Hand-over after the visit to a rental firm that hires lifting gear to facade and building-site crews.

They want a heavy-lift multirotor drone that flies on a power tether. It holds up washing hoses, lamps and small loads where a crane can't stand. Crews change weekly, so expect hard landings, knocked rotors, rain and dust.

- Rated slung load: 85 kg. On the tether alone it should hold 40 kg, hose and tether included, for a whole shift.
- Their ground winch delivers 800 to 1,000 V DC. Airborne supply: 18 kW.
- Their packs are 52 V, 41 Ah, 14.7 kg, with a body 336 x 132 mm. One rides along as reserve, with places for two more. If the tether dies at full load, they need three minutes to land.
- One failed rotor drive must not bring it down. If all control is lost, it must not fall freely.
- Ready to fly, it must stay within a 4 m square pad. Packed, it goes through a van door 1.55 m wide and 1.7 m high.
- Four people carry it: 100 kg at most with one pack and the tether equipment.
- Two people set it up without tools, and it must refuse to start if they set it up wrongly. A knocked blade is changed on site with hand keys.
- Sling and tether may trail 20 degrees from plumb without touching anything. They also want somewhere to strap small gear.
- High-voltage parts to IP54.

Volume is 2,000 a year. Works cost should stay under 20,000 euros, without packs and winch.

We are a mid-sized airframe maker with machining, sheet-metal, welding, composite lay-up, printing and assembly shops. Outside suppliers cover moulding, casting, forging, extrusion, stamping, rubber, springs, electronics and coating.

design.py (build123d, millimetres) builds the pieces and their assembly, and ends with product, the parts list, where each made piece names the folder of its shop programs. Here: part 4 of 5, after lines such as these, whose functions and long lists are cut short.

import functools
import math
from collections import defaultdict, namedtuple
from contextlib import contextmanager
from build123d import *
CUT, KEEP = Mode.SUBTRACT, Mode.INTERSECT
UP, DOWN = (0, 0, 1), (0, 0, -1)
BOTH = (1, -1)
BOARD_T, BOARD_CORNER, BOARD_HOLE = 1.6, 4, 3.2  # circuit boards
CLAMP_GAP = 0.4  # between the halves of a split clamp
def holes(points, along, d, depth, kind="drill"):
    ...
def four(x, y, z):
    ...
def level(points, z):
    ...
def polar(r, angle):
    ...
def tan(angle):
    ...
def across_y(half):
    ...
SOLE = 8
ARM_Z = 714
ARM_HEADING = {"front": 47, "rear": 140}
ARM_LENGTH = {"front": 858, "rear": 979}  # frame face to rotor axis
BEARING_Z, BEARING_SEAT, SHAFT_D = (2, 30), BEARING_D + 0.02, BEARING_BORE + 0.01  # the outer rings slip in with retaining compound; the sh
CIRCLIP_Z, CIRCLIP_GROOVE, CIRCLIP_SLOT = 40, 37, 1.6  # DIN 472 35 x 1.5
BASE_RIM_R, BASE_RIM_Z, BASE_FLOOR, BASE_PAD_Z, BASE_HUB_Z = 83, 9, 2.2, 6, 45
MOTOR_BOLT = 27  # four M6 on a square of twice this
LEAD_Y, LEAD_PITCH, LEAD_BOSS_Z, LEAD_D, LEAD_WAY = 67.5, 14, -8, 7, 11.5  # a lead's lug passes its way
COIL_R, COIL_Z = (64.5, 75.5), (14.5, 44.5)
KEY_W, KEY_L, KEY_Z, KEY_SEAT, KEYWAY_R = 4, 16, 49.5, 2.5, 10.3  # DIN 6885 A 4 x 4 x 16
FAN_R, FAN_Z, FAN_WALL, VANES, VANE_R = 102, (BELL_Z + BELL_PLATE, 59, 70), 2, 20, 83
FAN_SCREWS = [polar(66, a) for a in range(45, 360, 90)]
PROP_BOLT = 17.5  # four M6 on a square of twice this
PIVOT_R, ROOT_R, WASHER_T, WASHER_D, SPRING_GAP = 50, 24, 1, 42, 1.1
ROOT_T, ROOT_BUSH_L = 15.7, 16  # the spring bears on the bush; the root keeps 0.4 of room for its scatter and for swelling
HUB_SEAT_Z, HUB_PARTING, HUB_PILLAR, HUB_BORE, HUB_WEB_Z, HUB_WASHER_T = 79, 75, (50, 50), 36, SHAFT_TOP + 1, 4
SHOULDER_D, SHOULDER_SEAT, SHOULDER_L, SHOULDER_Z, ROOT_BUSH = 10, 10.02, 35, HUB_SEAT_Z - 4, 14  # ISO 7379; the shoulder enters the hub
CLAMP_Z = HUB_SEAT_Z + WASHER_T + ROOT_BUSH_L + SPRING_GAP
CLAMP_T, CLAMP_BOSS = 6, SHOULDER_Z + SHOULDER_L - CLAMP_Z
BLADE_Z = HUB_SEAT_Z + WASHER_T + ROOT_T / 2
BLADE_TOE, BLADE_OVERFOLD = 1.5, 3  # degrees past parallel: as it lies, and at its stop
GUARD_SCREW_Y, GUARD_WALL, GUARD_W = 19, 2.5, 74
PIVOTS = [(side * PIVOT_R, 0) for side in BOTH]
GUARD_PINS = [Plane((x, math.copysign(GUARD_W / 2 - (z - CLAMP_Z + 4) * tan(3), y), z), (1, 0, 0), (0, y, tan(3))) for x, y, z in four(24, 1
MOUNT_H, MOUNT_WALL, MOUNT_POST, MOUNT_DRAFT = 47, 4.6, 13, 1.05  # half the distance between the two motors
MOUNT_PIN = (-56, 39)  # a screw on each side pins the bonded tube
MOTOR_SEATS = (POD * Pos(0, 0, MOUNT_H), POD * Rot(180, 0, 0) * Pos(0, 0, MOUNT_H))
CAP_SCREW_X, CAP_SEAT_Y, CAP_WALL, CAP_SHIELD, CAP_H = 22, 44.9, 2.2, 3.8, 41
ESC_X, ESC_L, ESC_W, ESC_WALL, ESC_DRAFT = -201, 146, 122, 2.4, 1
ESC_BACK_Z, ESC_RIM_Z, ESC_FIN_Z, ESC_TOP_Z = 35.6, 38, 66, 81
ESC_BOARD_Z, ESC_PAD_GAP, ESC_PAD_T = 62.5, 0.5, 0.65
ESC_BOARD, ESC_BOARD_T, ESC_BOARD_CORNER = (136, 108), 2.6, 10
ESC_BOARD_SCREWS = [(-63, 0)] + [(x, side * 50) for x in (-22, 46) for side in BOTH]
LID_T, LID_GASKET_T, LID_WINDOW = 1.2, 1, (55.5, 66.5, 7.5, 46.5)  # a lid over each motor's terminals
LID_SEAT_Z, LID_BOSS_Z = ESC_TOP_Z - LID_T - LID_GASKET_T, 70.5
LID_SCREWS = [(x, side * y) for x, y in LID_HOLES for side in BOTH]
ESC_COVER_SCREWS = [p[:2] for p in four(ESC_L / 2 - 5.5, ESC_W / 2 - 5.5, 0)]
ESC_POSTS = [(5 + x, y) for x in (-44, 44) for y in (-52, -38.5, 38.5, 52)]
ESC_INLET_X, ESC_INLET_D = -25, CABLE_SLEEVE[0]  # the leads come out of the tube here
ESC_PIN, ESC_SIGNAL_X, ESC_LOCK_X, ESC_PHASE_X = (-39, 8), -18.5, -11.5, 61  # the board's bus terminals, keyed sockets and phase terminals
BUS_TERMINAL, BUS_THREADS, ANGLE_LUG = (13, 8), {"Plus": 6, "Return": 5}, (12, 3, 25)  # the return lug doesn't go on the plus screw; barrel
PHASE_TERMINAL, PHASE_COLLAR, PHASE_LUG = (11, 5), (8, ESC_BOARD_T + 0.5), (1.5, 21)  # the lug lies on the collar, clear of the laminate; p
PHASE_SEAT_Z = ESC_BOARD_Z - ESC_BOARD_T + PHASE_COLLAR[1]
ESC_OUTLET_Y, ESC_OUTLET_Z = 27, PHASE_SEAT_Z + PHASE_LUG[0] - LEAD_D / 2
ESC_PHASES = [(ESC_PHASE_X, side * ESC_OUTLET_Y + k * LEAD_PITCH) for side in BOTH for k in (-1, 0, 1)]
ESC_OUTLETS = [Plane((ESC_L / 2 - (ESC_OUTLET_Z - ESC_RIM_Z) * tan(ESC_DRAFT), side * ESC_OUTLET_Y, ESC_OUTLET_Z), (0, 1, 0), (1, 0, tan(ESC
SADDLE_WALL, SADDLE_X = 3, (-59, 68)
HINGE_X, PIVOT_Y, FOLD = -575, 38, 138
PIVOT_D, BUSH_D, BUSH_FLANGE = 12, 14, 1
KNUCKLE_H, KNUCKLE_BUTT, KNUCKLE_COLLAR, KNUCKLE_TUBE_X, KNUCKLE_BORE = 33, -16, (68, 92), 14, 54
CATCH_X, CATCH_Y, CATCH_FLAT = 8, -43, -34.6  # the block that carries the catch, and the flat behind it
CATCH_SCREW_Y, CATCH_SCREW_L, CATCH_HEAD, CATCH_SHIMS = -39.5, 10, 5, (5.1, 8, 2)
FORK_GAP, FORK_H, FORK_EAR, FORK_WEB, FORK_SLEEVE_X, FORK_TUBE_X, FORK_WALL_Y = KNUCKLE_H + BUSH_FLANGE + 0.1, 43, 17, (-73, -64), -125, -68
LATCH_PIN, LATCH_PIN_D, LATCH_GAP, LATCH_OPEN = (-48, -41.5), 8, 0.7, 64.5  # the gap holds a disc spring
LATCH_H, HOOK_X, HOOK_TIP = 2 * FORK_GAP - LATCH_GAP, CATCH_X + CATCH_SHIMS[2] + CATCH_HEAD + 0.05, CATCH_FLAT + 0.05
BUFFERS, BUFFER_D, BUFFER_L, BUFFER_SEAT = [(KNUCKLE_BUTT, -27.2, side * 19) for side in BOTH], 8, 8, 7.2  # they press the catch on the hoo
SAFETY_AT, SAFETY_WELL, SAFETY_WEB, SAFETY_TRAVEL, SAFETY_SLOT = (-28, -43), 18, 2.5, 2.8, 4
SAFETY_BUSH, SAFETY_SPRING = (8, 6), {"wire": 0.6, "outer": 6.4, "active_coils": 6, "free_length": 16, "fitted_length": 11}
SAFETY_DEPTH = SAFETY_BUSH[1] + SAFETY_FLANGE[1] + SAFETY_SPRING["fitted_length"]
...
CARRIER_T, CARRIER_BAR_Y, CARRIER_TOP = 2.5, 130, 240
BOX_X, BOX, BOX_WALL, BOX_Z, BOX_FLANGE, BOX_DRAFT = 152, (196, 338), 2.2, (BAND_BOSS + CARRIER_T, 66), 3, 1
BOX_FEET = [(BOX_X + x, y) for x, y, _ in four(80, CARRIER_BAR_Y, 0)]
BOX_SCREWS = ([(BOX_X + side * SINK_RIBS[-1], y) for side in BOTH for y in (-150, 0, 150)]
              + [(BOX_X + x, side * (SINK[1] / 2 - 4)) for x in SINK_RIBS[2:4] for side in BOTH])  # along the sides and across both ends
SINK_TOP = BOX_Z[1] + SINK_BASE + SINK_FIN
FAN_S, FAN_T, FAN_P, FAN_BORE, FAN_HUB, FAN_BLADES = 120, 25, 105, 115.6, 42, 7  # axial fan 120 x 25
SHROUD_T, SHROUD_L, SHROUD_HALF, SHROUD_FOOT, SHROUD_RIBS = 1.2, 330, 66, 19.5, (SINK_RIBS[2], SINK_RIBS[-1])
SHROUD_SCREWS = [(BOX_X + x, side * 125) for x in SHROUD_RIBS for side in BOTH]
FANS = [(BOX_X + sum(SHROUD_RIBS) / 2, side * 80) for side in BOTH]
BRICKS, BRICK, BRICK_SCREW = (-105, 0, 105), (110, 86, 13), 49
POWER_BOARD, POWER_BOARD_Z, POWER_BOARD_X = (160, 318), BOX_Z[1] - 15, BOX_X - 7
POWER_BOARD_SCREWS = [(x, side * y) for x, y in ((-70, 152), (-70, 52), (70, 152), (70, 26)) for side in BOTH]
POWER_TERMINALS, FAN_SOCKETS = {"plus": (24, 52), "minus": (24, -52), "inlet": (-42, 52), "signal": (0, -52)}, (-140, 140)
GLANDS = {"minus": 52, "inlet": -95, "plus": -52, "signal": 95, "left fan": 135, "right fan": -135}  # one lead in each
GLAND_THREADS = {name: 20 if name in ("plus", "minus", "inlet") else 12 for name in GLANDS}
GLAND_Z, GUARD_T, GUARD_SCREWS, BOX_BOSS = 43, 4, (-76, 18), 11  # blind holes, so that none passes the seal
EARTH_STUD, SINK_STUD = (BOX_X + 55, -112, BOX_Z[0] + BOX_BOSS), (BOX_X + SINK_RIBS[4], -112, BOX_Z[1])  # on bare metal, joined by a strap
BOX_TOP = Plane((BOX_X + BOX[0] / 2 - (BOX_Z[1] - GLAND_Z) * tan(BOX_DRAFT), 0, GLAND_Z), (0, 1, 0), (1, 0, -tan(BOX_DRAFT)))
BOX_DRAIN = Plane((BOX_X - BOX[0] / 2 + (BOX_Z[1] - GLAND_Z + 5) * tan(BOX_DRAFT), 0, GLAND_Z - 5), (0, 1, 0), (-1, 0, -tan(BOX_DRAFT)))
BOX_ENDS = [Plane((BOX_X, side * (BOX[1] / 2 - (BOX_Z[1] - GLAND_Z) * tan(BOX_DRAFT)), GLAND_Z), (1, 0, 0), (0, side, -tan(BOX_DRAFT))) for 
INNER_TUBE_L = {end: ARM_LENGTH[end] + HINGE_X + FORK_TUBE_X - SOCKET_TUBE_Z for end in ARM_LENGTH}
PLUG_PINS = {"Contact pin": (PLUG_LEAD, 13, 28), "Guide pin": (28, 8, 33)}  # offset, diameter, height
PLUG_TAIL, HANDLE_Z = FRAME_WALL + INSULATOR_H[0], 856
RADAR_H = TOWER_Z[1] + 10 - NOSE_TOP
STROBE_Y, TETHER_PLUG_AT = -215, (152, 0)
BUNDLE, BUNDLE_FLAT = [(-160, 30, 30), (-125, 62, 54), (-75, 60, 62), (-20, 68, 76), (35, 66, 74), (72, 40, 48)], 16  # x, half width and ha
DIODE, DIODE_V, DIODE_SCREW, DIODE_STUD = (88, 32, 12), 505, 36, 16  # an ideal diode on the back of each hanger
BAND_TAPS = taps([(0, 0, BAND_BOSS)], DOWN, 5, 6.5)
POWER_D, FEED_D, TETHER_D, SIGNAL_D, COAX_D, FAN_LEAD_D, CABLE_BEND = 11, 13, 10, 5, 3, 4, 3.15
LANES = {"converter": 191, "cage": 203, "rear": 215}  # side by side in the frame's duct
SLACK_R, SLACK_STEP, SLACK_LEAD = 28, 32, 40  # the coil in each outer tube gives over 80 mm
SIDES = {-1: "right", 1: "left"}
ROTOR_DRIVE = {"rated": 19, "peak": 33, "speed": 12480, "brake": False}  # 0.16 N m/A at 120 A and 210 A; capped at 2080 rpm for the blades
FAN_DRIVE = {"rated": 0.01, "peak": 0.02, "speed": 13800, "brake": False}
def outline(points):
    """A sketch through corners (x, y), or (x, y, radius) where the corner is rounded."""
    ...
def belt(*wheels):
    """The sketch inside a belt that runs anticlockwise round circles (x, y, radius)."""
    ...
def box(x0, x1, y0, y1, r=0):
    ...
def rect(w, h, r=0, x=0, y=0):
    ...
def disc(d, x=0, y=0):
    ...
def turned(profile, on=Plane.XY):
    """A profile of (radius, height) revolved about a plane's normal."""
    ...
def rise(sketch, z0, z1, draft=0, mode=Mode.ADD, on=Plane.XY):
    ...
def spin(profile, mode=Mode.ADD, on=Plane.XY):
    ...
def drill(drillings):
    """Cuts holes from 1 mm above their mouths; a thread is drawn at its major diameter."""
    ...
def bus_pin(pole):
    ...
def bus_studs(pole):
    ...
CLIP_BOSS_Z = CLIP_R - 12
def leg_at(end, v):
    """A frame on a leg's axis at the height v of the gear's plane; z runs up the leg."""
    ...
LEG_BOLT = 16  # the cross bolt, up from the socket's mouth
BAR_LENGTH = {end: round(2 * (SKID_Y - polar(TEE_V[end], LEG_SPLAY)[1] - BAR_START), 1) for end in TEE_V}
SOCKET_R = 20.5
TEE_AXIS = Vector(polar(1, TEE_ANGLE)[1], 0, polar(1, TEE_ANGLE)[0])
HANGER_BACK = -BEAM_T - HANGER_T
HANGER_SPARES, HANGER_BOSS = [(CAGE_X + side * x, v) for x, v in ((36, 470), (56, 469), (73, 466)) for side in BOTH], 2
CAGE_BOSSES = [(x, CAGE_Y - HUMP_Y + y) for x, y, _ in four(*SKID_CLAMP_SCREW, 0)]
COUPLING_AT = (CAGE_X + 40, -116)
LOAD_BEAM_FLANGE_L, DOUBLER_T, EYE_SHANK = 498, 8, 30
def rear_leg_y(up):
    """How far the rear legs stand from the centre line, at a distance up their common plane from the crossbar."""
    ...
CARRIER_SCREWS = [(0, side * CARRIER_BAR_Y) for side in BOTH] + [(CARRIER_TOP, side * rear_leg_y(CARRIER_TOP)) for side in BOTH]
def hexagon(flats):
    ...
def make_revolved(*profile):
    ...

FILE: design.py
def make_battery():
    """Drops into the frame's slot: its head lies on the ears, and a latch at each end snaps into an ear's hole.
    In a cage, the blocks at its ends lie on the guide posts and their catches grip the studs; it then meets the socket at the same depth."""
    (length, width), (foot, top), ear = BATTERY, BATTERY_Z, SLOT[1] / 2 + 5.3
    with BuildPart() as battery:
        rise(rect(length, width, 6, BATTERY_X), foot, EAR_Z)
        with Locations(*[(x, side * width / 2) for x in range(BATTERY_X - 44, BATTERY_X + 45, 22) for side in BOTH]):
            rise(rect(12, 6), foot + 20, FRAME_Z - 20, mode=CUT)
        rise(rect(length + 2, 2 * ear + 6, 12, BATTERY_X), EAR_Z, top, 2)
        with Locations(*[(BATTERY_X + x, y) for x, y, _ in four(52, ear - 12, 0)]):
            rise(rect(34, 34, 9), EAR_Z + 0.5, top - 6)
        rise(box(BATTERY_X, PLUG_X + 16, -54, 54, 6), DECK_Z + PLUG_T + 5, top + 4)
        rise(outline(across_y([(120, top - 1), (100, HANDLE_Z, 12)])), BATTERY_X - 16, BATTERY_X + 16, on=Plane.YZ)
        rise(outline(across_y([(98, top), (88, HANDLE_Z - 12, 8)])), BATTERY_X - 16, BATTERY_X + 16, mode=CUT, on=Plane.YZ)
        for side in BOTH:
            tab = Plane((BATTERY_X, side * ear, EAR_Z - 12), (1, 0, 0), (0, side, 0))
            rise(rect(26, 36, 2, y=-side * 10), 0.2, 2.4, on=tab)
            rise(disc(9.8), 0.2, -0.6, 30, on=tab)
            seat = DECK_Z - LEDGE_T + POST_H
            rise(rect(26, 20, 4, BATTERY_X, side * POST_X), seat, top - 12)
            rise(rect(18, 12, 0, BATTERY_X, side * (ear + 4)), top - 22, top - 12)
            rise(disc(STUD_HEAD[0] + 2, BATTERY_X, side * POST_X), seat, seat + STUD_HEAD[1] + 1, mode=CUT)
        rise(rect(length + 12, 2 * ear + 16, 0, BATTERY_X).cut(rect(length - 1, 2 * ear + 3, 11, BATTERY_X)).face(), top - 11, top - 10, mode=CUT)
        for offset, d, high in PLUG_PINS.values():
            drill(holes([(PLUG_X, side * offset, DECK_Z + PLUG_T) for side in BOTH], UP, d, high + 1))
        drill(holes([(PLUG_X, 0, DECK_Z + PLUG_T)], UP, 7, 13))
    return battery.part


def make_band_clamp(d):
    """Steel band round a tube that lies along x, with a tapped boss; its worm screw lies in a housing on the -y side."""
    y, (wide, long, head) = -d / 2 - BAND_T - 3.5, BAND_WORM
    with BuildPart() as clamp:
        rise(disc(d + 2 * BAND_T), -BAND_W / 2, BAND_W / 2, on=Plane.YZ)
        rise(rect(BAND_W, 14, 2), 0, BAND_BOSS)
        rise(outline([(-wide / 2, y - 4.5, 4), (wide / 2, y - 4.5, 4), (wide / 2, 2 - d / 2), (-wide / 2, 2 - d / 2)]), -long / 2, long / 2)
        with Locations((0, y)):
            rise(hexagon(head), long / 2, long / 2 + 5)
            rise(rect(head + 2, 1.2), long / 2 + 3, long / 2 + 5, mode=CUT)
        rise(disc(d), -BAND_W / 2, BAND_W / 2, mode=CUT, on=Plane.YZ)
        drill(BAND_TAPS)
    return clamp.part


def make_hammer_nut():
    with BuildPart() as nut:
        rise(outline(across_y([(4, -3.1), (5, -2.1), (5, 0), (2.9, 0), (2.9, 1.3)])), -2.9, 2.9, on=Plane.YZ)
        rise(disc(5), -4, 2, mode=CUT)
    return nut.part


def make_eye_bolt():
    with BuildPart() as bolt:
        spin([(0, -EYE_SHANK), (5, -EYE_SHANK), (5, 0), (12.5, 0), (12.5, 4), (8, 8), (0, 8)])
        add(Solid.make_torus(17.5, 5, Plane((0, 0, 22.5), (1, 0, 0), (0, 1, 0))))
    return bolt.part


def make_brick():
    """Isolated converter module; its base plate lies on z = 0."""
    with BuildPart() as brick:
        rise(rect(*BRICK[:2], 3), 0, 3)
        rise(rect(2 * BRICK_SCREW - 10, BRICK[1] - 2, 2), 3, BRICK[2])
        drill(holes([(side * BRICK_SCREW, 0, 3) for side in BOTH], DOWN, 3.4, 3))
    return brick.part


def make_gland(thread, flats, high, bore):
    """Without a bore, a breather."""
    with BuildPart() as gland:
        spin([(0, -8), (thread / 2, -8), (thread / 2, 0), (flats / 2 - 0.5, 0), (flats / 2 - 0.5, high, min(flats / 4, high / 3)), (0, high)])
        rise(hexagon(flats), 1, 5)
        if bore:
            rise(hexagon(flats), 6, 0.63 * high)
            rise(disc(bore), -8, high, mode=CUT)
    return gland.part


def make_fan_frame():
    with BuildPart() as frame:
        rise(rect(FAN_S, FAN_S, 6), 0, FAN_T)
        add(turned([(FAN_S / 2 - 0.2, 4), (FAN_S, 4), (FAN_S, FAN_T - 4), (FAN_S / 2 - 0.2, FAN_T - 4)]), mode=CUT)
        rise(disc(FAN_BORE), 0, FAN_T, mode=CUT)
        rise(disc(FAN_HUB), 0, 3.4)
        rise(disc(8), 0, 16)
        with PolarLocations(0, 4, 45):
            rise(box(0, FAN_BORE / 2 + 1, -2, 2), 0, 3.4)
        drill(holes(four(FAN_P / 2, FAN_P / 2, FAN_T), DOWN, 4.3, FAN_T))
    return frame.part


def make_fan_rotor():
    with BuildPart() as rotor:
        with PolarLocations(0, FAN_BLADES):
            rise(outline([(-13, 6), (-11, 6), (13, FAN_T - 3), (11, FAN_T - 3)]), FAN_HUB / 2 - 6, FAN_BORE / 2 - 3, on=Plane.YZ)
        rise(disc(FAN_HUB), 3.5, FAN_T - 2)
        rise(disc(8.1), 3, 16.1, mode=CUT)
    return rotor.part


def make_strobe_bracket():
    """The origin is on the front crossbar's axis."""
    with BuildPart() as bracket:
        rise(belt((0, 0, 16), (38, 22, 6), (38, 38, 6)), -11, 11, on=Plane.XZ)
        add(make_strobe_body(), mode=CUT)
        rise(disc(BAR_D), -11, 11, mode=CUT, on=Plane.XZ)
    return bracket.part


def make_strobe_body():
    with BuildPart() as body:
        rise(box(40, 76, -20, 20, 5), 44, 2, 4)
    return body.part


def make_strobe_cap():
    with BuildPart() as cap:
        rise(box(39, 78, -21, 21, 6), 44, 58, 10)
        fillet(cap.edges().group_by(Axis.Z)[-1], 3)
    return cap.part


def make_bundle():
    """Stores in a foil wrap, which ride in the empty cage."""
    with BuildPart() as bundle:
        add(Solid.make_loft([Wire.make_ellipse(w, h, Plane((x, 0, h), (0, 1, 0), (1, 0, 0))) for x, w, h in BUNDLE]))
        rise(rect(400, 200), BUNDLE_FLAT, -1, mode=CUT)
        drill(holes(level(CAGE_BOSSES, BUNDLE_FLAT), UP, 10, 11))
    return bundle.part


def make_coupling():
    return make_revolved((0, -22), (8, -22), (10, -14), (10, 0), (13, 0), (13, 6), (11, 6), (9, 24), (0, 24))


def make_coupling_nut():
    with BuildPart() as nut:
        rise(hexagon(26), 0, 6)
        rise(disc(20), 0, 6, mode=CUT)
    return nut.part


def make_tether_plug():
    with BuildPart() as plug:
        rise(rect(28, 28, 4, y=14), -30, 20, on=Plane.XZ)
        rise(disc(20, 0, 14), 20, 36, 8, on=Plane.XZ)
    return plug.part


def make_hinge_bush():
    return make_revolved((PIVOT_D / 2, BUSH_FLANGE - 12), (BUSH_D / 2, BUSH_FLANGE - 12), (BUSH_D / 2, 0), (10, 0), (10, BUSH_FLANGE), (PIVOT_D / 2, BUSH_FLANGE))


def make_hinge_buffer():
    """Its chamfer leads it onto the fork's wall."""
    r = BUFFER_D / 2
    return make_revolved((0, 0), (r, 0), (r, BUFFER_L - 1), (r - 1, BUFFER_L), (0, BUFFER_L))


def make_latch_pin():
    r = LATCH_PIN_D / 2
    return make_revolved((0, 0), (r - 0.8, 0), (r, 0.8), (r, 79.2), (r - 0.8, 80), (0, 80))


# ---------------------------------------------------------------- placing the copies

FIXED, HOME, FLIP, STANCE = "airframe", Location(), Rot(180, 0, 0), Pos(0, 0, SOLE)
PLACES, BODIES, STEPS, SCREWS = defaultdict(list), defaultdict(list, {FIXED: []}), [[]], {}
JOINS, JOINTS, STOPS, DRIVES, SPRINGS, CABLES = [], [], [], [], [], []


def numbers(vector):
    return [round(v, 4) for v in vector]


def way_of(at, local=UP):
    return (at * Pos(*local)).position - at.position


def copy_of(piece, at, body):
    PLACES[piece].append(STANCE * at)
    BODIES[body].append(f"{piece}-{len(PLACES[piece])}")
    return BODIES[body][-1]


def step(names, way, travel, **how):
    STEPS[-1].append({"put": names, **({"from": numbers(Vector(way).normalized()), "travel": travel} if travel else {}), **how})


def put(piece, at=HOME, body=FIXED, way=UP, travel=60, **how):
    """Fits one copy; it comes in along a way that is given in its own frame."""
    name = copy_of(piece, at, body)
    step([name], way_of(at, way), travel, **how)
    return name


def put_all(piece, places, body=FIXED, way=UP, travel=60):
    names = [copy_of(piece, at, body) for at in places]
    step(names, way_of(places[0], way), travel)
    return names


def put_unit(parts, at, way=UP, travel=60):
    """Fits the parts (piece, body) of one bought unit together."""
    names = [copy_of(piece, at, body) for piece, body in parts]
    step(names, way_of(at, way), travel)
    return names


def screws(standard, d, length, at, points, body=FIXED, flip=False, well=2):
    """Drives screws whose heads bear at the points of a frame, against its z or, flipped, along it.
    Every screw in a metal thread takes threadlocker, which also seals the holes that go through."""
    kind = {"ISO4762": "Cap screw M", "ISO7380": "Button screw M", "TAPPING": "Tapping screw "}[standard]
    SCREWS[f"{kind}{d}x{length}"] = (standard, d, length)
    return [put(f"{kind}{d}x{length}", at * Pos(*p) * (FLIP if flip else HOME), body, travel=length + well) for p in points]

def bolts(d, length, grip, at, points):
    screws("ISO4762", d, length, at, points)
    for x, y, z in points:
        put(f"Lock nut M{d}", at * Pos(x, y, z - grip) * FLIP, travel=length - grip + 1)


@contextmanager
def group(name, way, travel):
    """What is fitted inside is built aside, and then comes in as one."""
    STEPS.append([])
    yield
    steps = STEPS.pop()
    STEPS[0].append({"group": name, "steps": steps})
    step([f"@{name}"], way, travel)


def join(kind, piece, *others):
    JOINS.extend([piece, other, kind] for other in others)


def hinge(name, on, at, axis=UP, **more):
    JOINTS.append({"name": name, "type": "hinge", "on": on, "moves": name, "at": numbers((STANCE * at).position), "axis": numbers(way_of(at, axis)), **more})


def cable(d, *runs, finish="black rubber"):
    """A cable through corners that are given in runs (body, frame, points); every corner is rounded."""
    corners = [(body, (STANCE * at * Pos(*p)).position) for body, at, points in runs for p in points]
    ways = [(b[1] - a[1]).normalized() for a, b in zip(corners, corners[1:])]
    through = [(*corners[0], ways[0])]
    for (body, corner), before, after in zip(corners[1:], ways, ways[1:]):
        reach = CABLE_BEND * d * tan(before.get_angle(after) / 2)
        through += [(body, corner - before * reach, before), (body, corner + after * reach, after)] if reach > 0.5 else [(body, corner, before)]
    CABLES.append({"d": d, "finish": finish, "through": [[body, numbers(p), numbers(way)] for body, p, way in through + [(*corners[-1], ways[-1])]]})


def fixed(*points, side=1):
    return FIXED, HOME, [(x, side * y, z) for x, y, z in points]


# ---------------------------------------------------------------- arms and rotors

def fit_motor(arm, rotor, at, spin_way):
    """One outrunner on its seat; the base is screwed down before the bell covers it."""
    with group(f"{rotor} stator", way_of(at), 40):
        base = put("Motor base", at, arm)
        core, _ = put_unit([("Stator core", arm), ("Stator winding", arm)], at)
        join("glue", base, core, put("Lead grommet", at * Pos(0, LEAD_Y, LEAD_BOSS_Z) * FLIP, arm))
        rings = [("Bearing outer ring", arm), ("Bearing inner ring", rotor)]
        lower = put_unit(rings, at * Pos(0, 0, BEARING_Z[0]))
        put("Bearing spacer", at, rotor)
        upper = put_unit(rings, at * Pos(0, 0, BEARING_Z[1]))
        put("Circlip", at * Pos(0, 0, CIRCLIP_Z), arm)
        join("glue", base, lower[0], upper[0])
        join("press", put("Motor shaft", at, rotor, DOWN, 80), lower[1], upper[1])
        put("Key", at * Pos(SHAFT_D / 2 - KEY_SEAT, 0, KEY_Z) * Rot(0, 90, 0), rotor, travel=0, path=[numbers(way_of(at, move)) for move in ((3, 0, 0), (0, 0, 30))])
    screws("ISO4762", 6, 16, at, four(MOTOR_BOLT, MOTOR_BOLT, BASE_PAD_Z), arm)
    with group(f"{rotor} bell", way_of(at), 60):
        bell = put("Bell", at, rotor)
        ring, magnets = put("Rotor ring", at, rotor, DOWN), put("Magnets", at, rotor, DOWN)
        join("glue", ring, bell, magnets)
    put("Fan wheel", at, rotor)
    put("Fan cover", at, rotor)
    screws("ISO7380", 4, 12, at, level(FAN_SCREWS, FAN_Z[1] + 2 * FAN_WALL), rotor)
    hinge(rotor, arm, at, spin_way)
    DRIVES.append({"joint": rotor, "by": [core, magnets], **ROTOR_DRIVE})


def fit_propeller(rotor, at, upper, anticlockwise):
    """The hub's bar lies across the arm, and both blades are folded inward along it.
    The blade bolts centre the clamp before its screws go in; the washers' rims take each root's bending."""
    at *= Rot(0, 0, 90)
    hub = put("Propeller hub", at, rotor)
    put("Large washer M8", at * Pos(0, 0, HUB_WEB_Z), rotor)
    screws("ISO4762", 8, 16, at, [(0, 0, HUB_WEB_Z + HUB_WASHER_T)], rotor, well=CLAMP_Z - HUB_WEB_Z)
    for side, letter in zip(BOTH[::-1] if anticlockwise else BOTH, "ab"):
        blade, pivot = f"{rotor} blade {letter}", at * Pos(side * PIVOT_R, 0, 0)
        put("Thrust washer", pivot * Pos(0, 0, HUB_SEAT_Z), rotor)
        lying = pivot * Pos(0, 0, BLADE_Z) * Rot(0, 0, 90 + side * BLADE_TOE) * (HOME if upper else FLIP)
        with group(blade, way_of(at), 60):
            core, root = (put(f"{piece} {'CCW' if anticlockwise else 'CW'}", lying, blade) for piece in ("Blade core", "Blade"))
            bush = put("Blade bush", pivot * Pos(0, 0, HUB_SEAT_Z + WASHER_T), blade)
            join("overmould", root, core)
            join("press", core, bush)
        put("Thrust ring", pivot * Pos(0, 0, BLADE_Z + ROOT_T / 2), rotor)
        spring = put("Blade spring", pivot * Pos(0, 0, CLAMP_Z - SPRING_GAP / 2) * FLIP, rotor, DOWN)
        ends = [BLADE_TOE - BLADE_OVERFOLD, 180 + BLADE_TOE + BLADE_OVERFOLD]
        hinge(blade, rotor, pivot * Pos(0, 0, BLADE_Z), (0, 0, -side), range=ends, holds_by=[spring, bush])
        STOPS.extend({"joint": blade, "at": end, "between": [root, hub]} for end in ends)
    put("Blade clamp", at, rotor)
    put_all("Blade bolt", [at * Pos(*p, SHOULDER_Z) for p in PIVOTS], rotor)
    screws("ISO4762", 6, 55, at, four(PROP_BOLT, PROP_BOLT, CLAMP_Z + CLAMP_T), rotor)
    if upper:
        with group(f"{rotor} guard", way_of(at), 60):
            join("press", put("Hub guard", at, rotor), *[put("Lock pin", at * Location(seat), rotor, travel=10) for seat in GUARD_PINS])
        screws("ISO7380", 4, 8, at, [(0, side * GUARD_SCREW_Y, CLAMP_Z + CLAMP_T + GUARD_WALL) for side in BOTH], rotor)


def fit_controller(arm, at, outer):
    """The back goes on the tube first. The leads come up through its sleeve and are bolted and plugged to the open board; then the case is shut over them.
    The board is varnished; the case is bedded in liquid gasket, which isn't drawn"""
    with group(f"{arm} controller back", way_of(at), 60):
        join("glue", put("Controller back", at, arm), put("Cable sleeve", at * Pos(ESC_INLET_X, 0, ESC_RIM_Z), arm))
    join("clamp", put("Controller saddle", at, arm, DOWN), outer)
    screws("ISO7380", 4, 10, at, level(ESC_POSTS, -CLAMP_GAP - SADDLE_WALL), arm, flip=True)
    face = ESC_BOARD_Z - ESC_BOARD_T
    terminals = {pole: at * Pos(ESC_PIN[0], side * ESC_PIN[1], face) * FLIP for pole, side in zip(BUS_THREADS, (-1, 1))}
    with group(f"{arm} controller", way_of(at), 60):
        case = put("Controller case", at, arm)
        join("glue", case, put("Thermal pad", at, arm, DOWN))
        with group(f"{arm} board", way_of(at, DOWN), 60):
            join("solder", put("Drive board", at * Pos(0, 0, ESC_BOARD_Z) * FLIP, arm), *[put(f"{pole} terminal", seat, arm) for pole, seat in terminals.items()],
                 *put_all("Phase terminal", [at * Pos(*p, face) for p in ESC_PHASES], arm, DOWN))
        screws("ISO4762", 3, 8, at, level(ESC_BOARD_SCREWS, face), arm, flip=True)
        for pole, seat in terminals.items():
            put(f"{pole} lug", seat * Pos(0, 0, BUS_TERMINAL[1]), arm)
            screws("ISO4762", BUS_THREADS[pole], 10, seat, [(0, 0, BUS_TERMINAL[1] + ANGLE_LUG[1])], arm)
    screws("ISO4762", 3, 8, at, level(ESC_COVER_SCREWS, ESC_BACK_Z), arm, flip=True)
    return case


def fit_phase_leads(arm, at, case):
    """Each motor's three lugs go in through the end wall and are bolted down through their window; their grommet follows along the leads."""
    put_all("Phase lug", [at * Pos(*p, PHASE_SEAT_Z) for p in ESC_PHASES], arm, (1, 0, 0), 20)
    screws("ISO7380", 5, 8, at, level(ESC_PHASES, PHASE_SEAT_Z + PHASE_LUG[0]), arm, well=ESC_TOP_Z - PHASE_SEAT_Z)
    join("glue", case, *[put("Lead grommet", at * Location(outlet), arm, travel=15) for outlet in ESC_OUTLETS])
    for piece, z, t in (("Lid gasket", LID_SEAT_Z, LID_GASKET_T), ("Terminal lid", LID_SEAT_Z + LID_GASKET_T, LID_T)):
        put_all(piece, [at * Pos(0, 0, z), at * Pos(0, 0, z + t) * FLIP], arm, travel=10)
    screws("ISO7380", 3, 6, at, level(LID_SCREWS, ESC_TOP_Z), arm)


def arm_frames(end, side):
    """Frames of the motor mount, the hinge and the controller, which always faces aft."""
    pod = Pos(CORNERS[end, side].origin) * Rot(0, 0, side * ARM_HEADING[end]) * Pos(ARM_LENGTH[end], 0, 0)
    knee = pod * Pos(HINGE_X, 0, 0) * (HOME if (end == "front") == (side == 1) else FLIP)
    return pod, knee, pod * Pos(ESC_X, 0, 0) * Rot(-90 * side, 0, 0)


def lock_pins(piece, at, seat, body=FIXED):
    """Two pins through the sides of a sleeve that lies along x."""
    join("press", piece, *[put("Lock pin", at * Rot(-90 * face, 0, 0) * Pos(seat[0], 0, seat[1]), body, travel=10) for face in BOTH])


def fit_latch(name, knee):
    """The fork goes over the lever with its slot along the stem of the safety pin, which is held down."""
    latch, catch, seat = f"{name} latch", f"{name} catch", knee * Pos(*SAFETY_AT, LATCH_H - FORK_GAP)
    at = knee * Pos(0, 0, -FORK_GAP)
    lever = put("Latch lever", at, latch)
    magnet = put("Latch magnet", at * Pos(*MAGNET_AT) * Rot(90, 0, 0), latch, DOWN, 20)
    coil, pin = put("Safety spring", seat * Pos(0, 0, -SAFETY_DEPTH), latch, travel=25), put("Safety pin", seat, catch, travel=25)
    bush = put("Safety bush", seat * Pos(0, 0, -SAFETY_BUSH[1]), latch, travel=20)
    join("glue", lever, magnet, bush)
    SPRINGS.append({"copy": coil, **{end: [body, numbers((STANCE * seat * Pos(0, 0, high - SAFETY_DEPTH)).position)]
                                     for end, body, high in (("from", latch, 0), ("to", catch, SAFETY_SPRING["fitted_length"]))}})
    stem = [Vector(*polar(SAFETY_R, SAFETY_ANGLE - k * SAFETY_SWING / 3)) for k in range(4)]
    path = [numbers(way_of(knee, move)) for move in [tuple(a - b) for a, b in zip(stem, stem[1:])] + [(0, 50, 0)]]
    fork = put("Hinge fork", knee, travel=0, path=path, aside={pin: numbers(way_of(knee, (0, 0, -SAFETY_TRAVEL)))})
    spring = put("Latch spring", knee * Pos(*LATCH_PIN, FORK_GAP - LATCH_GAP / 2), way=(0, -1, 0))
    join("press", put("Latch pin", knee * Pos(*LATCH_PIN, -40), travel=90), fork)
    hinge(latch, FIXED, knee * Pos(*LATCH_PIN, 0), DOWN, range=[0, LATCH_OPEN], after={catch: SAFETY_TRAVEL}, holds_by=[spring, lever])
    hinge(catch, latch, seat, DOWN, type="slide", range=[0, SAFETY_TRAVEL])
    STOPS.extend({"joint": catch, "at": end, "between": [pin, other]} for end, other in ((0, bush), (SAFETY_TRAVEL, lever)))
    return fork, lever


def fit_inner_arm(end, side):
    name, corner, (_, knee, _) = f"{end} {SIDES[side]}", Location(CORNERS[end, side]), arm_frames(end, side)
    with group(f"{name} stub", way_of(corner), 40):
        socket = put("Arm socket", corner)
        inner = put(f"Inner tube {end}", corner * Pos(0, 0, SOCKET_TUBE_Z))
        if end == "rear":
            ring = corner * Pos(0, 0, AERIAL_AT - AERIAL_W / 2)
            join("clamp", put("Aerial clamp", ring, travel=INNER_TUBE_L[end]), inner)
            cross = ring * Pos(0, AERIAL_SCREW_Y, AERIAL_W / 2) * Rot(-90, 0, 0)
            put("Rod aerial", cross, way=DOWN)
            bolts(4, 20, AERIAL_LUGS, cross * Rot(0, 90, 0), [(0, 0, AERIAL_LUGS / 2)])
        with group(f"{name} fork", way_of(corner), 80):
            fork, lever = fit_latch(name, knee)
        join("glue", inner, socket, fork)
        lock_pins(socket, corner * Rot(0, -90, 0) * Rot(90, 0, 0), SOCKET_PIN)
        lock_pins(fork, knee, FORK_PIN)
    screws("ISO4762", 6, 16, corner, four(*SOCKET_BOLTS, SOCKET_T))
    return fork, lever


def fit_arm(end, side, fork, lever):
    """To stow, the front arm folds first and the rear one lies outside it. The upper rotors are turned
    20 degrees by hand and the lower ones 8, so that the blades pass the other arm's motors."""
    arm, (pod, knee, esc) = f"{end} {SIDES[side]} arm", arm_frames(end, side)
    with group(arm, way_of(knee, (0, 1, 0)), 120):
        knuckle = put("Hinge knuckle", knee, arm)
        join("glue", knuckle, *put_all("Hinge buffer", [knee * Pos(x + BUFFER_SEAT, y, z) * Rot(0, -90, 0) for x, y, z in BUFFERS], arm, travel=10),
             put("Lock sensor", knee * Pos(*SENSOR_AT) * Rot(-90, 0, 0), arm, DOWN, 20))
        seat = knee * Pos(CATCH_X, CATCH_SCREW_Y, 0) * Rot(0, 90, 0)
        put("Catch shims", seat, arm, travel=10)
        catch_screw, = screws("ISO4762", 5, CATCH_SCREW_L, seat, [(0, 0, CATCH_SHIMS[2])], arm)
        join("press", knuckle, *[put("Hinge bush", knee * Pos(0, PIVOT_Y, 0) * face * Pos(0, 0, KNUCKLE_H), arm) for face in (HOME, FLIP)])
        outer = put("Outer tube", esc * Pos(-ESC_X, 0, 0), arm, (1, 0, 0), 100)
        screws("ISO4762", 5, 20, knee * Rot(-90, 0, 0), [(x, -z, y) for x, y, z in COLLAR_SCREWS], arm)
        join("glue", outer, knuckle, put("Motor mount", pod, arm, (1, 0, 0), 100))
        lock_pins(knuckle, knee, KNUCKLE_PIN, arm)
        put("Mount cap", pod, arm, (1, 0, 0))
        for face in BOTH:
            screws("ISO7380", 4, 10, pod * Rot(-90 * face, 0, 0), [(CAP_SCREW_X, 0, CAP_SEAT_Y)], arm)
            screws("ISO7380", 5, 12, pod * Rot(-90 * face, 0, 0), [(MOUNT_PIN[0], 0, MOUNT_PIN[1])], arm)
        stop, = screws("ISO4762", 8, 12, knee, [(*STOP_AT, KNUCKLE_H)], arm)
    pivot = Pos((knee * Pos(0, PIVOT_Y, 0)).position)
    put("Pivot pin", pivot, travel=100)
    put("Washer M8", pivot * Pos(0, 0, -FORK_H) * FLIP)
    screws("ISO4762", 8, 16, pivot, [(0, 0, -FORK_H - 1.6)], flip=True)
    latch, catch = (f"{end} {SIDES[side]} {word}" for word in ("latch", "catch"))
    hinge(arm, FIXED, knee * Pos(0, PIVOT_Y, 0), range=[0, FOLD], after={catch: SAFETY_TRAVEL, latch: LATCH_OPEN}, holds_by=[lever, catch_screw])
    STOPS.extend({"joint": joint, "at": angle, "between": pair} for joint, angle, pair in (
        (latch, 0, [lever, knuckle]), (latch, LATCH_OPEN, [lever, fork]), (arm, 0, [knuckle, fork]), (arm, FOLD, [stop, fork])))
    case = fit_controller(arm, esc, outer)
    for upper, seat in zip((True, False), MOTOR_SEATS):
        rotor, anticlockwise = f"{end} {SIDES[side]} {'upper' if upper else 'lower'} rotor", upper == ((end == "front") == (side == -1))
        fit_motor(arm, rotor, pod * seat * Rot(0, 0, 0 if upper == (side == 1) else 180), UP if upper == anticlockwise else DOWN)
        fit_propeller(rotor, pod * seat, upper, anticlockwise)
    fit_phase_leads(arm, esc, case)


# ---------------------------------------------------------------- body

def fit_socket(at, length):
    names = [copy_of("Socket body", at, FIXED)] + [copy_of(pin, at * Pos(0, side * PLUG_PINS[pin][0], 0), FIXED) for pin in PLUG_PINS for side in BOTH]
    step(names, UP, 30)
    screws("ISO4762", 4, length, at, [(0, side * PLUG_SCREW, PLUG_T) for side in BOTH])


def fit_bus_bars():
    """Each bar is bolted to its pin of the battery's socket, the return bar through a spacer."""
    for pole, (bar, insulator) in enumerate((("Bus bar", "Insulator"), ("Return bar", "Tall insulator"))):
        top = BUS_Z[pole] + BUS_T
        if pole:
            put("Bus spacer", Pos(*bus_pin(pole), top), way=DOWN)
        with group(bar.lower(), DOWN, 90):
            join("press", put(bar), *put_all("Clinch nut M6", [Pos(*p, top) for p in bus_studs(pole)]))
            put_all(insulator, [Pos(*p, top) for p in BUS_FEET[pole]])
            screws("ISO4762", 6, 12, HOME, level(BUS_FEET[pole], BUS_Z[pole]), flip=True)
        screws("ISO4762", 6, 10, HOME, level(BUS_FEET[pole], DECK_Z))
        screws("ISO4762", 8, 25 if pole else 16, HOME, [(*bus_pin(pole), BUS_Z[pole])], flip=True)


def fit_frame():
    frame = put("Centre frame", travel=0)
    join("glue", frame, *put_all("Cable sleeve", [Location(at) for at in FRONT_WAYS], travel=25), put("Lead sleeve", Pos(*DECK_WAY, DECK_Z)))
    fit_socket(Pos(PLUG_X, 0, DECK_Z), 20)
    fit_bus_bars()
    with group("floor", DOWN, 120):
        plate, board = put("Floor plate"), Pos(HUB_BOARD_X, 0, HUB_BOARD_Z)
        join("press", plate, *put_all("Clinch nut M4", [Pos(*p, FRAME_Z) for p in CHIN_WELLS + HATCH_SCREWS]),
             *put_all("Clinch standoff M3x12", [Pos(HUB_BOARD_X + x, y, FRAME_Z - FLOOR_T) for x, y in HUB_BOARD_SCREWS], way=DOWN))
        join("glue", plate, put("Lead sleeve", Pos(*CHIN_WAY, FRAME_Z)))
        put_all("Floor grommet", [Pos(*p, FRAME_Z - FLOOR_T / 2) for p in FLOOR_WAYS], travel=10)
        put("Distribution board", board)
        screws("ISO7380", 3, 6, board, level(HUB_BOARD_SCREWS, BOARD_T))
    screws("ISO7380", 3, 8, HOME, level(FLOOR_POSTS, FRAME_Z - FLOOR_T), flip=True)
    put("Flight controller", Pos(*AVIONICS[0], DECK_Z))
    put("Radio", Pos(*RADIO[0], DECK_Z))
    screws("ISO7380", 3, 8, HOME, level(MODULE_SCREWS, DECK_Z + 3))
    return frame


def lug_size(pole, lead, side):
    """The converter's plus lead comes from the right and its return from the left; the other feed is the distribution board's."""
    return 35 if lead != "feed" else 50 if side == 2 * pole - 1 else 4


def lug_seat(pole, lead, side):
    return Pos(BUS_X[pole], side * BUS_STUDS[lead], BUS_Z[1]) * Rot(0, 0, side * LUG_ANGLE) * FLIP


def fit_hatch():
    """Every lead is bolted to the bars from below, the plus leads through a fuse and on an insulated screw; then the hatch shuts the frame."""
    for pole in (1, 0):
        for lead in reversed(BUS_STUDS):
            for side in BOTH:
                size, seat = lug_size(pole, lead, side), lug_seat(pole, lead, side)
                if pole == 0:
                    put(FUSES[size], Pos(seat.position), way=DOWN, travel=90)
                put(f"{'Cable' if pole else 'Fuse'} lug {size}", seat, travel=0, path=[[0, 0, -15], [0, -side * 25, 0], [0, 0, -65]])
                seat *= Pos(0, 0, LUGS[size][1])
                if pole == 0:
                    put("Fuse bush", seat, travel=80)
                    seat *= Pos(0, 0, FUSE_BUSH[4])
                put("Spring washer M6", seat, travel=80)
                screws("ISO4762", 6, 14 if pole else 30, seat, [(0, 0, 1.5)], well=70)
    put("Bus hatch", way=DOWN, travel=20)
    screws("ISO7380", 4, 8, HOME, level(HATCH_SCREWS, FRAME_Z - FLOOR_T - HATCH_T), flip=True)


def fit_covers():
    """The shells shed rain; the modules under them are sealed and the board is varnished."""
    with group("nose", UP, 160):
        put("Nose shell")
        put("Radar", Pos(TOWER_X, 0, NOSE_TOP))
        screws("ISO7380", 4, 10, HOME, level(RADAR_FEET, NOSE_TOP - SHELL), flip=True)
        put("Radome", travel=170)
        put("Radome cap")
        screws("ISO7380", 4, 10, HOME, level(TOWER_SCREWS, NOSE_TOP + RADAR_H + SHELL))
        put_all("Satellite aerial", [Pos(*p, POST_Z) for p in POSTS])
        screws("ISO7380", 5, 10, HOME, level(POSTS, POST_Z - SHELL), flip=True)
        put("Laser scanner", Location(CHEEK))
        screws("ISO7380", 4, 10, Location(CHEEK), [(side * SCANNER_SCREW, 0, -SHELL) for side in BOTH], flip=True)
        put("Lockout switch", Location(LOCKOUT))
        screws("ISO7380", 4, 10, Location(LOCKOUT), [(side * SCANNER_SCREW, 0, -SHELL) for side in BOTH], flip=True)
    screws("ISO4762", 4, 10, HOME, level(NOSE_EARS, DECK_Z + 3))
    put_all("Pad eye", [Pos(*p, DECK_Z) for p in RISERS])
    screws("ISO4762", 6, 16, HOME, level(RISER_SCREWS, DECK_Z + PAD_EYE[1]))
    chute = put("Parachute box", travel=200)
    screws("ISO4762", 4, 10, HOME, level(CHUTE_FEET, CHUTE_FOOT_Z + SHELL), well=CHUTE_Z[1] - CHUTE_FOOT_Z)
    screws("ISO4762", 4, 10, HOME, level(CHUTE_WELLS, DECK_Z + SHELL))
    put("Parachute pack", travel=200)
    put("Parachute lid")
    join("press", chute, *put_all("Push rivet", [Pos(*p, CHUTE_Z[1] + 2.5) for p in CHUTE_RIVETS], travel=10))


def fit_chin():
    with group("chin", DOWN, 40):
        put("Chin shell")
        put("Pilot camera", Location(CHIN))
        screws("ISO7380", 3, 8, Location(CHIN), [(side * CAMERA_SCREW, 0, -SHELL) for side in BOTH], flip=True)
        put("Altimeter", Pos(ALTIMETER_X, 0, CHIN_Z) * FLIP)
        screws("ISO7380", 3, 8, HOME, [(ALTIMETER_X, side * ALTIMETER_SCREW, CHIN_Z + SHELL) for side in BOTH])
    screws("ISO7380", 4, 8, HOME, level(CHIN_WELLS, FRAME_Z - FLOOR_T - SHELL), flip=True, well=FRAME_Z - CHIN_Z)


def fit_clips(frame):
    """A spring pin is tight in the saddle's lugs, and its friction holds the clip up or out."""
    for side, hand in SIDES.items():
        for end, x in zip(("rear", "front"), CLIP_X):
            name, saddle = f"{end} {hand} clip", f"Leg saddle {hand}-1"
            at = Location(Plane((x, side * CLIP_AXIS[0], CLIP_AXIS[1]), (-side, 0, 0), (0, side, 0)))
            with group(name, way_of(at), 40):
                clip, eyelet = put("Arm clip", at, name), at * Pos(0, CLIP_STRAP, CLIP_BOSS_Z) * Rot(0, 180, 0)
                put("Stow strap", eyelet, name)
                screws("TAPPING", 4.2, 9.5, eyelet, [(0, 0, 1.5)], name)
            pin = put("Clip pin", at * Rot(0, 90, 0) * Pos(0, 0, -CLIP_PIN[1] / 2), travel=50)
            join("press", saddle, pin)
            hinge(name, FIXED, at, (1, 0, 0), range=[0, CLIP_OPEN], holds_by=[pin, clip])
            STOPS.extend({"joint": name, "at": angle, "between": [clip, other]} for angle, other in ((0, frame), (CLIP_OPEN, saddle)))


# ---------------------------------------------------------------- landing gear and tether kit

def on_leg(end, side, v):
    return GEAR[side] * Location(leg_at(end, v))


def tee_at(end, side):
    """The tee slides along the leg until the middle of its socket lies on the crossbar's axis."""
    at = on_leg(end, side, TEE_V[end])
    up, inward = way_of(at), Vector(0, -side, 0)
    return Location(Plane(at.position + up * (inward.dot(up) - TEE_AXIS.X) * (BAR_START + TEE_BOSS) / 2, up, inward - up * inward.dot(up)))


def crossbar_at(end):
    x, _, z = on_leg(end, 1, TEE_V[end]).position
    return Pos(x, 0, z)


def fit_legs():
    for side, hand in SIDES.items():
        with group(f"{hand} legs", DOWN, 40):
            put(f"Leg saddle {hand}", GEAR[side])
            for end in MOUTH_V:
                leg = put(f"Leg {end}", on_leg(end, side, TEE_V[end]) * Pos(0, 0, 0.5), way=DOWN)
                if end == "rear":
                    seat = band_seat((CARRIER_TOP, side * rear_leg_y(CARRIER_TOP)), way_of(on_leg(end, side, 0)))
                    join("clamp", put("Leg clamp", seat, way=(-1, 0, 0), travel=CARRIER_TOP + 30), leg)
                bolts(5, 50, 2 * SOCKET_R, on_leg(end, side, MOUTH_V[end]) * Pos(0, 0, LEG_BOLT) * Rot(0, 90 * side, 0), [(0, 0, SOCKET_R)])
        screws("ISO4762", 6, 16, HOME, [(x, side * SADDLE_BOLT_Y, FRAME_Z + FLANGE_T) for x in SADDLE_BOLTS_X])
    for end in TEE_V:
        with group(f"{end} crossbar", (-tan(LEG_RAKE[end]), 0, -polar(1, LEG_SPLAY)[0]), 120):
            bar = put(f"Crossbar {end}", crossbar_at(end) * Rot(90, 0, 0) * Pos(0, 0, -BAR_LENGTH[end] / 2))
            if end == "front":
                strobe = put_unit([(f"Strobe {part}", FIXED) for part in ("bracket", "body", "cap")], crossbar_at(end) * Pos(0, STROBE_Y, 0), (0, -1, 0), 80)
                join("clamp", strobe[0], bar)
                join("glue", strobe[1], strobe[0], strobe[2])
            else:
                for side in BOTH:
                    join("clamp", put("Crossbar clamp", band_seat((0, side * CARRIER_BAR_Y), (0, side, 0)), way=(1, 0, 0), travel=150), bar)
            for side in BOTH:
                tee = copy_of("Leg tee", tee_at(end, side), FIXED)
                step([tee], (0, side, 0), 40)
                join("glue", bar, tee)
    for side, hand in SIDES.items():
        with group(f"{hand} skid", way_of(GEAR[side], (0, 0, -side)), 60):
            loop = put("Skid loop", GEAR[side])
            for x in RAIL_X:
                join("clamp", put("Rail clamp", Pos(x, side * SKID_Y, SKID_Z) * Rot(0, 0, 180 * (side == 1)), travel=0, along=loop), loop)
        for end in TEE_V:
            join("clamp", put("Tee cap", tee_at(end, side) * FLIP), loop)
            screws("ISO4762", 5, 14, tee_at(end, side) * FLIP, four(*TEE_SCREW, 5))
            foot = GEAR[side] * Pos(FOOT_X[end], 0, 0) * Rot(0, 180 * (side == 1), 0)
            join("clamp", put("Foot", foot, way=(0, -1, 0), travel=80), loop)
            bolts(5, 50, LEG_D + 2 * FOOT_WALL, foot * Rot(0, 180, 0), [(0, FOOT_BOLT_V, LEG_D / 2 + FOOT_WALL)])

def fit_plate():
    top = RAIL_Z + RAIL
    for x in RAIL_X:
        with group(f"{'rear' if x < 0 else 'front'} rail", UP, 20):
            put("Cross rail", Pos(x, 0, RAIL_Z))
            put_all("Hammer nut", [Pos(*p, top - RAIL_LIP) * Rot(0, 0, 90) for p in PLATE_SCREWS if p[0] == x], way=(1, 0, 0), travel=RAIL_LENGTH)
        screws("ISO4762", 5, 25, HOME, [(x, side * SKID_Y, top) for side in BOTH])
    with group("equipment plate", UP, 30):
        join("glue", put("Equipment plate", Pos(0, 0, top)), put("Edge guard", Pos(EYE_X, 0, top + PLATE_T / 2), travel=10))
        for side in BOTH:
            points = [p for p in PLATE_SCREWS if p[1] == side * STRINGER_Y]
            with group(f"{SIDES[side]} stringer", DOWN, 20):
                put("Stringer", Pos(sum(RAIL_X) / 2, side * STRINGER_Y, RAIL_Z) * Rot(0, 0, 90))
                put_all("Hammer nut", [Pos(*p, top - RAIL_LIP) for p in points], way=(1, 0, 0), travel=STRINGER_LENGTH)
            screws("ISO7380", 5, 6, HOME, level(points, top + PLATE_T))
    screws("ISO7380", 5, 6, HOME, level([p for p in PLATE_SCREWS if p[0] in RAIL_X], top + PLATE_T))


def diode_seat(side):
    """Its inlet is the stud at +x, and its outlet lies over the socket's plus pin."""
    return GEAR[side] * Pos(CAGE_X, DIODE_V, -side * HANGER_BACK) * (HOME if side == 1 else Rot(0, 180, 0))


def cage_socket(side):
    """The deck's socket, turned as a battery is in that cage: its plus pin lies aft on the left and forward on the right."""
    return Pos(CAGE_X, side * SHELF_Y, LEDGE_Z + LEDGE_T) * Rot(0, 0, -90 * side)


def fit_hangers():
    for side, hand in SIDES.items():
        inward = GEAR[side] * (HOME if side == 1 else Rot(0, 180, 0))
        with group(f"{hand} hanger", way_of(GEAR[side], (0, 0, side)), 60):
            put(f"Cage hanger {hand}", GEAR[side])
            put("Ideal diode", diode_seat(side))
            screws("ISO7380", 5, 10, diode_seat(side), [(k * DIODE_SCREW, 0, 2 - HANGER_T) for k in BOTH], flip=True)
            screws("ISO7380", 4, 6, inward, [(side * x, v, BEAM_T - HANGER_BOSS) for x, v in HANGER_SPARES], flip=True)
        screws("ISO4762", 6, 14, inward, [(side * x, HANGER_BOLT_V, -HANGER_BACK) for x in SADDLE_BOLTS_X])


def fit_cages():
    with group("load beam", DOWN, 80):
        put("Load beam")
        put("Eye bolt", Pos(EYE_X, 0, LOAD_BEAM_Z) * FLIP)
        put("Eye doubler", Pos(0, 0, LOAD_BEAM_Z + LOAD_BEAM_T))
        put("Lock nut M10", Pos(EYE_X, 0, LOAD_BEAM_Z + LOAD_BEAM_T + DOUBLER_T))
        put("Tether coupling", Pos(*COUPLING_AT, LOAD_BEAM_Z + LOAD_BEAM_T))
        put("Coupling nut", Pos(*COUPLING_AT, LOAD_BEAM_Z) * FLIP)
    for number, side in enumerate(SIDES, 1):
        outward = GEAR[side] * (HOME if side == -1 else Rot(0, 180, 0))
        bolts(5, 16, HANGER_T + LOAD_BEAM_T, outward, [(-side * (CAGE_X + x), LOAD_BOLT_V, -BEAM_T) for x in LOAD_BOLT_X])
        cage = Pos(CAGE_X, side * CAGE_Y, CAGE_Z) * Rot(0, 0, 180 * (side == 1))
        put("Battery cage", cage, way=(0, -1, 0), travel=150)
        bolts(5, 16, LEDGE_T + CAGE_RIM, cage, [(k * LEDGE_BOLT_X, CAGE_Y - SHELF_Y, CAGE_H + LEDGE_T) for k in BOTH])
        join("clamp", put("Skid clamp", Pos(CAGE_X, side * HUMP_Y, HUMP_Z), way=DOWN, travel=40), f"Skid loop-{number}")
        screws("TAPPING", 4.2, 16, cage, level(CAGE_BOSSES, -CLAMP_GAP - 3.5), flip=True)
        for post in (cage * Pos(k * POST_X, 0, CAGE_H) for k in BOTH):
            put("Guide post", post)
            put("Latch stud", post * Pos(0, 0, POST_H), travel=40)
            put("Lock nut M5", post * Pos(0, 0, -CAGE_RIM) * FLIP, travel=8)
        fit_socket(cage_socket(side), 16)
    floor = Pos(CAGE_X, -CAGE_Y, CAGE_Z + CAGE_WALL)
    put("Foil bundle", floor * Pos(0, 0, -BUNDLE_FLAT), travel=280)
    join("rests", put("Tether plug", floor * Pos(*TETHER_PLUG_AT, 0), travel=280), "Battery cage-1")


def converter_frame():
    up = Vector(tan(LEG_RAKE["rear"]), 0, polar(1, LEG_SPLAY)[0])
    return Location(Plane(crossbar_at("rear").position, up, up.cross(Vector(0, 1, 0))))


def band_seat(point, along):
    """A band clamp under the converter's carrier, on a tube that runs along the given way."""
    return Location(Plane((converter_frame() * Pos(*point, 0)).position, along, way_of(converter_frame())))


def fit_converter():
    at = converter_frame()
    with group("converter", way_of(at), 40):
        put("Converter case", at)
        put("Converter carrier", at, way=DOWN)
        screws("ISO4762", 4, 8, at, level(BOX_FEET, BAND_BOSS), flip=True)
        put("Toothed washer M4", at * Pos(*EARTH_STUD))
        screws("ISO7380", 4, 6, at * Pos(0, 0, 0.5), [EARTH_STUD])
        put("Case seal", at)
        for name, y in GLANDS.items():
            put("Cable gland" if GLAND_THREADS[name] == 20 else "Small gland", at * Location(BOX_TOP) * Pos(y, 0, 0), travel=12)
        put("Breather", at * Location(BOX_DRAIN), travel=12)
        for side, face in zip(BOTH, BOX_ENDS):
            put("End guard", at * Location(face) * (Pos(0, 0, GUARD_T) * FLIP if side == 1 else HOME), way=(0, 0, -side))
            screws("ISO7380", 4, 10, at * Location(face), [(x, 0, GUARD_T) for x in GUARD_SCREWS])
        with group("converter lid", way_of(at), 60):
            put("Heat sink", at)
            put("Toothed washer M3", at * Pos(*SINK_STUD) * FLIP)
            screws("ISO7380", 3, 5, at * Pos(0, 0, -0.4), [SINK_STUD], flip=True)
            under = at * Pos(POWER_BOARD_X, 0, BOX_Z[1]) * FLIP
            put_all("Converter brick", [under * Pos(0, y, 0) for y in BRICKS])
            screws("ISO4762", 3, 8, under, [(side * BRICK_SCREW, y, 3) for y in BRICKS for side in BOTH])
            put_all("Standoff M3x15", [under * Pos(*p, 0) for p in POWER_BOARD_SCREWS])
            put("Converter board", under * Pos(0, 0, BOX_Z[1] - POWER_BOARD_Z))
            screws("ISO7380", 3, 6, under, level(POWER_BOARD_SCREWS, BOX_Z[1] - POWER_BOARD_Z + BOARD_T))
        screws("ISO4762", 3, 8, at, level(BOX_SCREWS, BOX_Z[1] - BOX_FLANGE), flip=True)
        with group("fans", way_of(at), 20):
            put("Fan shroud", at)
            for hand, centre in zip(("left", "right"), FANS):
                seat, fan = at * Pos(*centre, SINK_TOP + 0.5), f"{hand} fan"
                DRIVES.append({"joint": fan, "by": put_unit([("Fan frame", FIXED), ("Fan rotor", fan)], seat, DOWN), **FAN_DRIVE})
                screws("TAPPING", 5.5, 9.5, seat, four(FAN_P / 2, FAN_P / 2, FAN_T + SHROUD_T))
                hinge(fan, FIXED, seat)
        screws("ISO7380", 3, 6, at, level(SHROUD_SCREWS, SINK_TOP + SHROUD_T))
    screws("ISO7380", 5, 8, at, level(CARRIER_SCREWS, BOX_Z[0]))


def fit_all():
    frame = fit_frame()
    fit_legs()
    fit_hangers()
    fit_plate()
    fit_converter()
    fit_cages()
    forks = {corner: fit_inner_arm(*corner) for corner in CORNERS}
    fit_covers()
    fit_clips(frame)
    for corner, fork in forks.items():
        fit_arm(*corner, *fork)
    fit_hatch()
    fit_chin()
    join("snap", put("Battery", travel=280), frame)


# ---------------------------------------------------------------- harness

def on_corner(end, side, out, across, up):
    """A corner of a cable in an inner tube; across is toward the middle of the frame's side."""
    return FIXED, Location(CORNERS[end, side]), [(across * side * (1 if end == "front" else -1), up, out)]


def hub_plug(socket, z):
    """Up out of a socket of the distribution board."""
    x, y = HUB_SOCKETS[socket]
    return [(HUB_BOARD_X + x, y, HUB_BOARD_Z + BOARD_T), (HUB_BOARD_X + x, y, z)]


def from_hub(socket, y, z):
    """On aft through the frame's front wall, drawn on the left side."""
    return [(x, abs(across), high) for x, across, high in hub_plug(socket, z + 4)] + [(FRAME_FRONT + 8, y, z), (FRAME_FRONT - 30, y, z)]


def in_converter(gland, out):
    """From a terminal of the converter's board out through its gland."""
    (x, y), at = POWER_TERMINALS[gland], converter_frame()
    inside = [] if gland in ("plus", "minus") else [(GLANDS[gland], 0, -45)]
    return (FIXED, at, [(POWER_BOARD_X + x, -y, GLAND_Z - 0.2)]), (FIXED, at * Location(BOX_TOP), inside + [(GLANDS[gland], 0, out)])


def from_lug(pole, lead, side, straight):
    """Out of a lug on the bus bars."""
    barrel, _, reach = LUGS[lug_size(pole, lead, side)]
    return FIXED, lug_seat(pole, lead, side), [(x, 0, barrel / 2) for x in (reach, reach + straight)]


def coiled(y, z):
    """A turn and a half of slack in the outer tube, which the hinge draws out as it folds; y and z are where the cable starts."""
    x, heading = HINGE_X + 10, math.degrees(math.atan2(z, y))
    turns = [(x + SLACK_LEAD + k * SLACK_STEP, *polar(SLACK_R, heading + 90 * k)) for k in range(7)]
    return [(x, y, z), *turns, (turns[-1][0] + SLACK_LEAD, -y, -z)]


def arm_feed(end, side, pole, up):
    """From its lug into the inner tube."""
    if end == "front":
        bay = fixed((160, 143, 696) if pole == 0 else (208, 150, 699), side=side)
        return from_lug(pole, end, side, 13), bay, on_corner(end, side, -10, 6 - 12 * pole, -13), on_corner(end, side, 90, 0, up)
    y, high = LANES[end], 6.5 - 13 * pole
    bay = fixed(*[(162, y + 1, 734)] * (pole == 0), (60, y, 734 - 18 * pole), (-18, y - 2, ARM_Z + high), side=side)
    return (from_lug(pole, end, side, 68 if pole else 12), bay, on_corner(end, side, -22, 9, high), on_corner(end, side, 60, -high, 0), on_corner(end, side, 140, 0, up))


def wire_arm(end, side):
    arm, (pod, knee, esc) = f"{end} {SIDES[side]} arm", arm_frames(end, side)
    plugs = ESC_BOARD_Z - ESC_BOARD_T
    for pole, sign in enumerate((-1, 1)):
        up, mouth = sign * side * 6.5, plugs - BUS_TERMINAL[1] - ANGLE_LUG[2]
        cable(POWER_D, *arm_feed(end, side, pole, up), (FIXED, pod, [(HINGE_X - 90, 0, up)]), (arm, pod, coiled(0, up)[:-1]),
              (arm, esc, [(x, sign * ESC_PIN[1], z) for x, z in ((-86, -9), (ESC_INLET_X, -9), (ESC_INLET_X, mouth))]))
    if end == "front":
        bay = fixed(*from_hub("front left", 66, 706), (252, 130, 700), side=side), on_corner(end, side, -30, -13, 0)
    else:
        bay = fixed(*from_hub("rear left", 60, 702), (228, 100, 676), (196, LANES[end], 674), (0, LANES[end] + 4, 684), side=side), on_corner(end, side, -14, 17, 0)
    cable(SIGNAL_D, *bay, (FIXED, pod, [(HINGE_X - 90, -side * 12, 0)]), (arm, pod, coiled(-side * 12, 0)),
          (arm, esc, [(ESC_SIGNAL_X, 0, 6), (ESC_SIGNAL_X, 0, plugs)]))
    x, y, z = SENSOR_AT
    cable(COAX_D, (arm, knee, [(x, y + SENSOR_L, z), (x, -10, z), (70, 0, 0)]),
          (arm, esc, [(-110, 0, 0), (-50, 0, -12), (ESC_LOCK_X - 2, 0, -12), (ESC_LOCK_X - 2, 0, ESC_RIM_Z + 4), (ESC_LOCK_X, 0, plugs)]))
    for face, seat in zip(BOTH, MOTOR_SEATS):
        for k in (-1, 0, 1):
            y, z, mouth = side * LEAD_Y, face * (ESC_OUTLET_Y - k * LEAD_PITCH), ESC_X + ESC_PHASE_X + PHASE_LUG[1]
            cable(LEAD_D, (arm, pod * seat, [(k * LEAD_PITCH, face * y, COIL_Z[0]), (k * LEAD_PITCH, face * y, 4 - MOUNT_H)]),
                  (arm, pod, [(k * LEAD_PITCH - 32, y - side * 10 * (k + 1), face * 4), *[(x, side * ESC_OUTLET_Z, z) for x in (mouth + 19, mouth)]]))


def wire_cage(pole, side):
    """Down through the floor and the load beam to its own pin of the cage's socket; the plus lead passes the ideal diode."""
    y, pin = LANES["cage"], (cage_socket(side) * Pos(0, bus_pin(pole)[1], -PLUG_TAIL)).position
    way, x = CAGE_X + 6 - 12 * pole, CAGE_X + math.copysign(6, pin.X - CAGE_X)
    down = [from_lug(pole, "cage", side, 90 if pole else 24), fixed(*[(162, y + 3, 696)] * (pole == 0), (way, y, 704 + 12 * pole), (way, y, 600 + 45 * pole), side=side)]
    on = fixed((x, 216, 455), (x, 216, 340), (pin.X, SHELF_Y, 340), (pin.X, SHELF_Y, pin.Z), side=side)
    if pole:
        return cable(POWER_D, *down, fixed((way, 191, 600), (x, 192, 540), (x, 202, 496), side=side), on)
    inlet, outlet = (diode_seat(side) * Pos(k * DIODE_STUD, 0, DIODE[2] + 6) for k in BOTH)
    cable(POWER_D, *down, (FIXED, inlet, [(0, 40, 0), (0, 5, 0)]))
    cable(POWER_D, (FIXED, outlet, [(0, -5, 0), (0, -20, 0)]), on)


def wire_cage_data(side):
    """CAN and enable, beside the cage's power leads to the data contacts of its socket."""
    y = LANES["cage"]
    cable(COAX_D, fixed(*from_hub(f"{SIDES[side]} battery", 57, 719)[:-1], (251, 55, 716), (253, 96, 684), (226, 182, 680), (190, y - 2, 681), (70, y - 1, 682),
                        (CAGE_X + 11.5, y - 7, 682), (CAGE_X + 11.5, y - 7, 640), (CAGE_X + 16, 186, 540), (CAGE_X, 200, 450), (CAGE_X, 200, 322), (CAGE_X, SHELF_Y, 322),
                        (CAGE_X, SHELF_Y, LEDGE_Z + LEDGE_T), side=side))
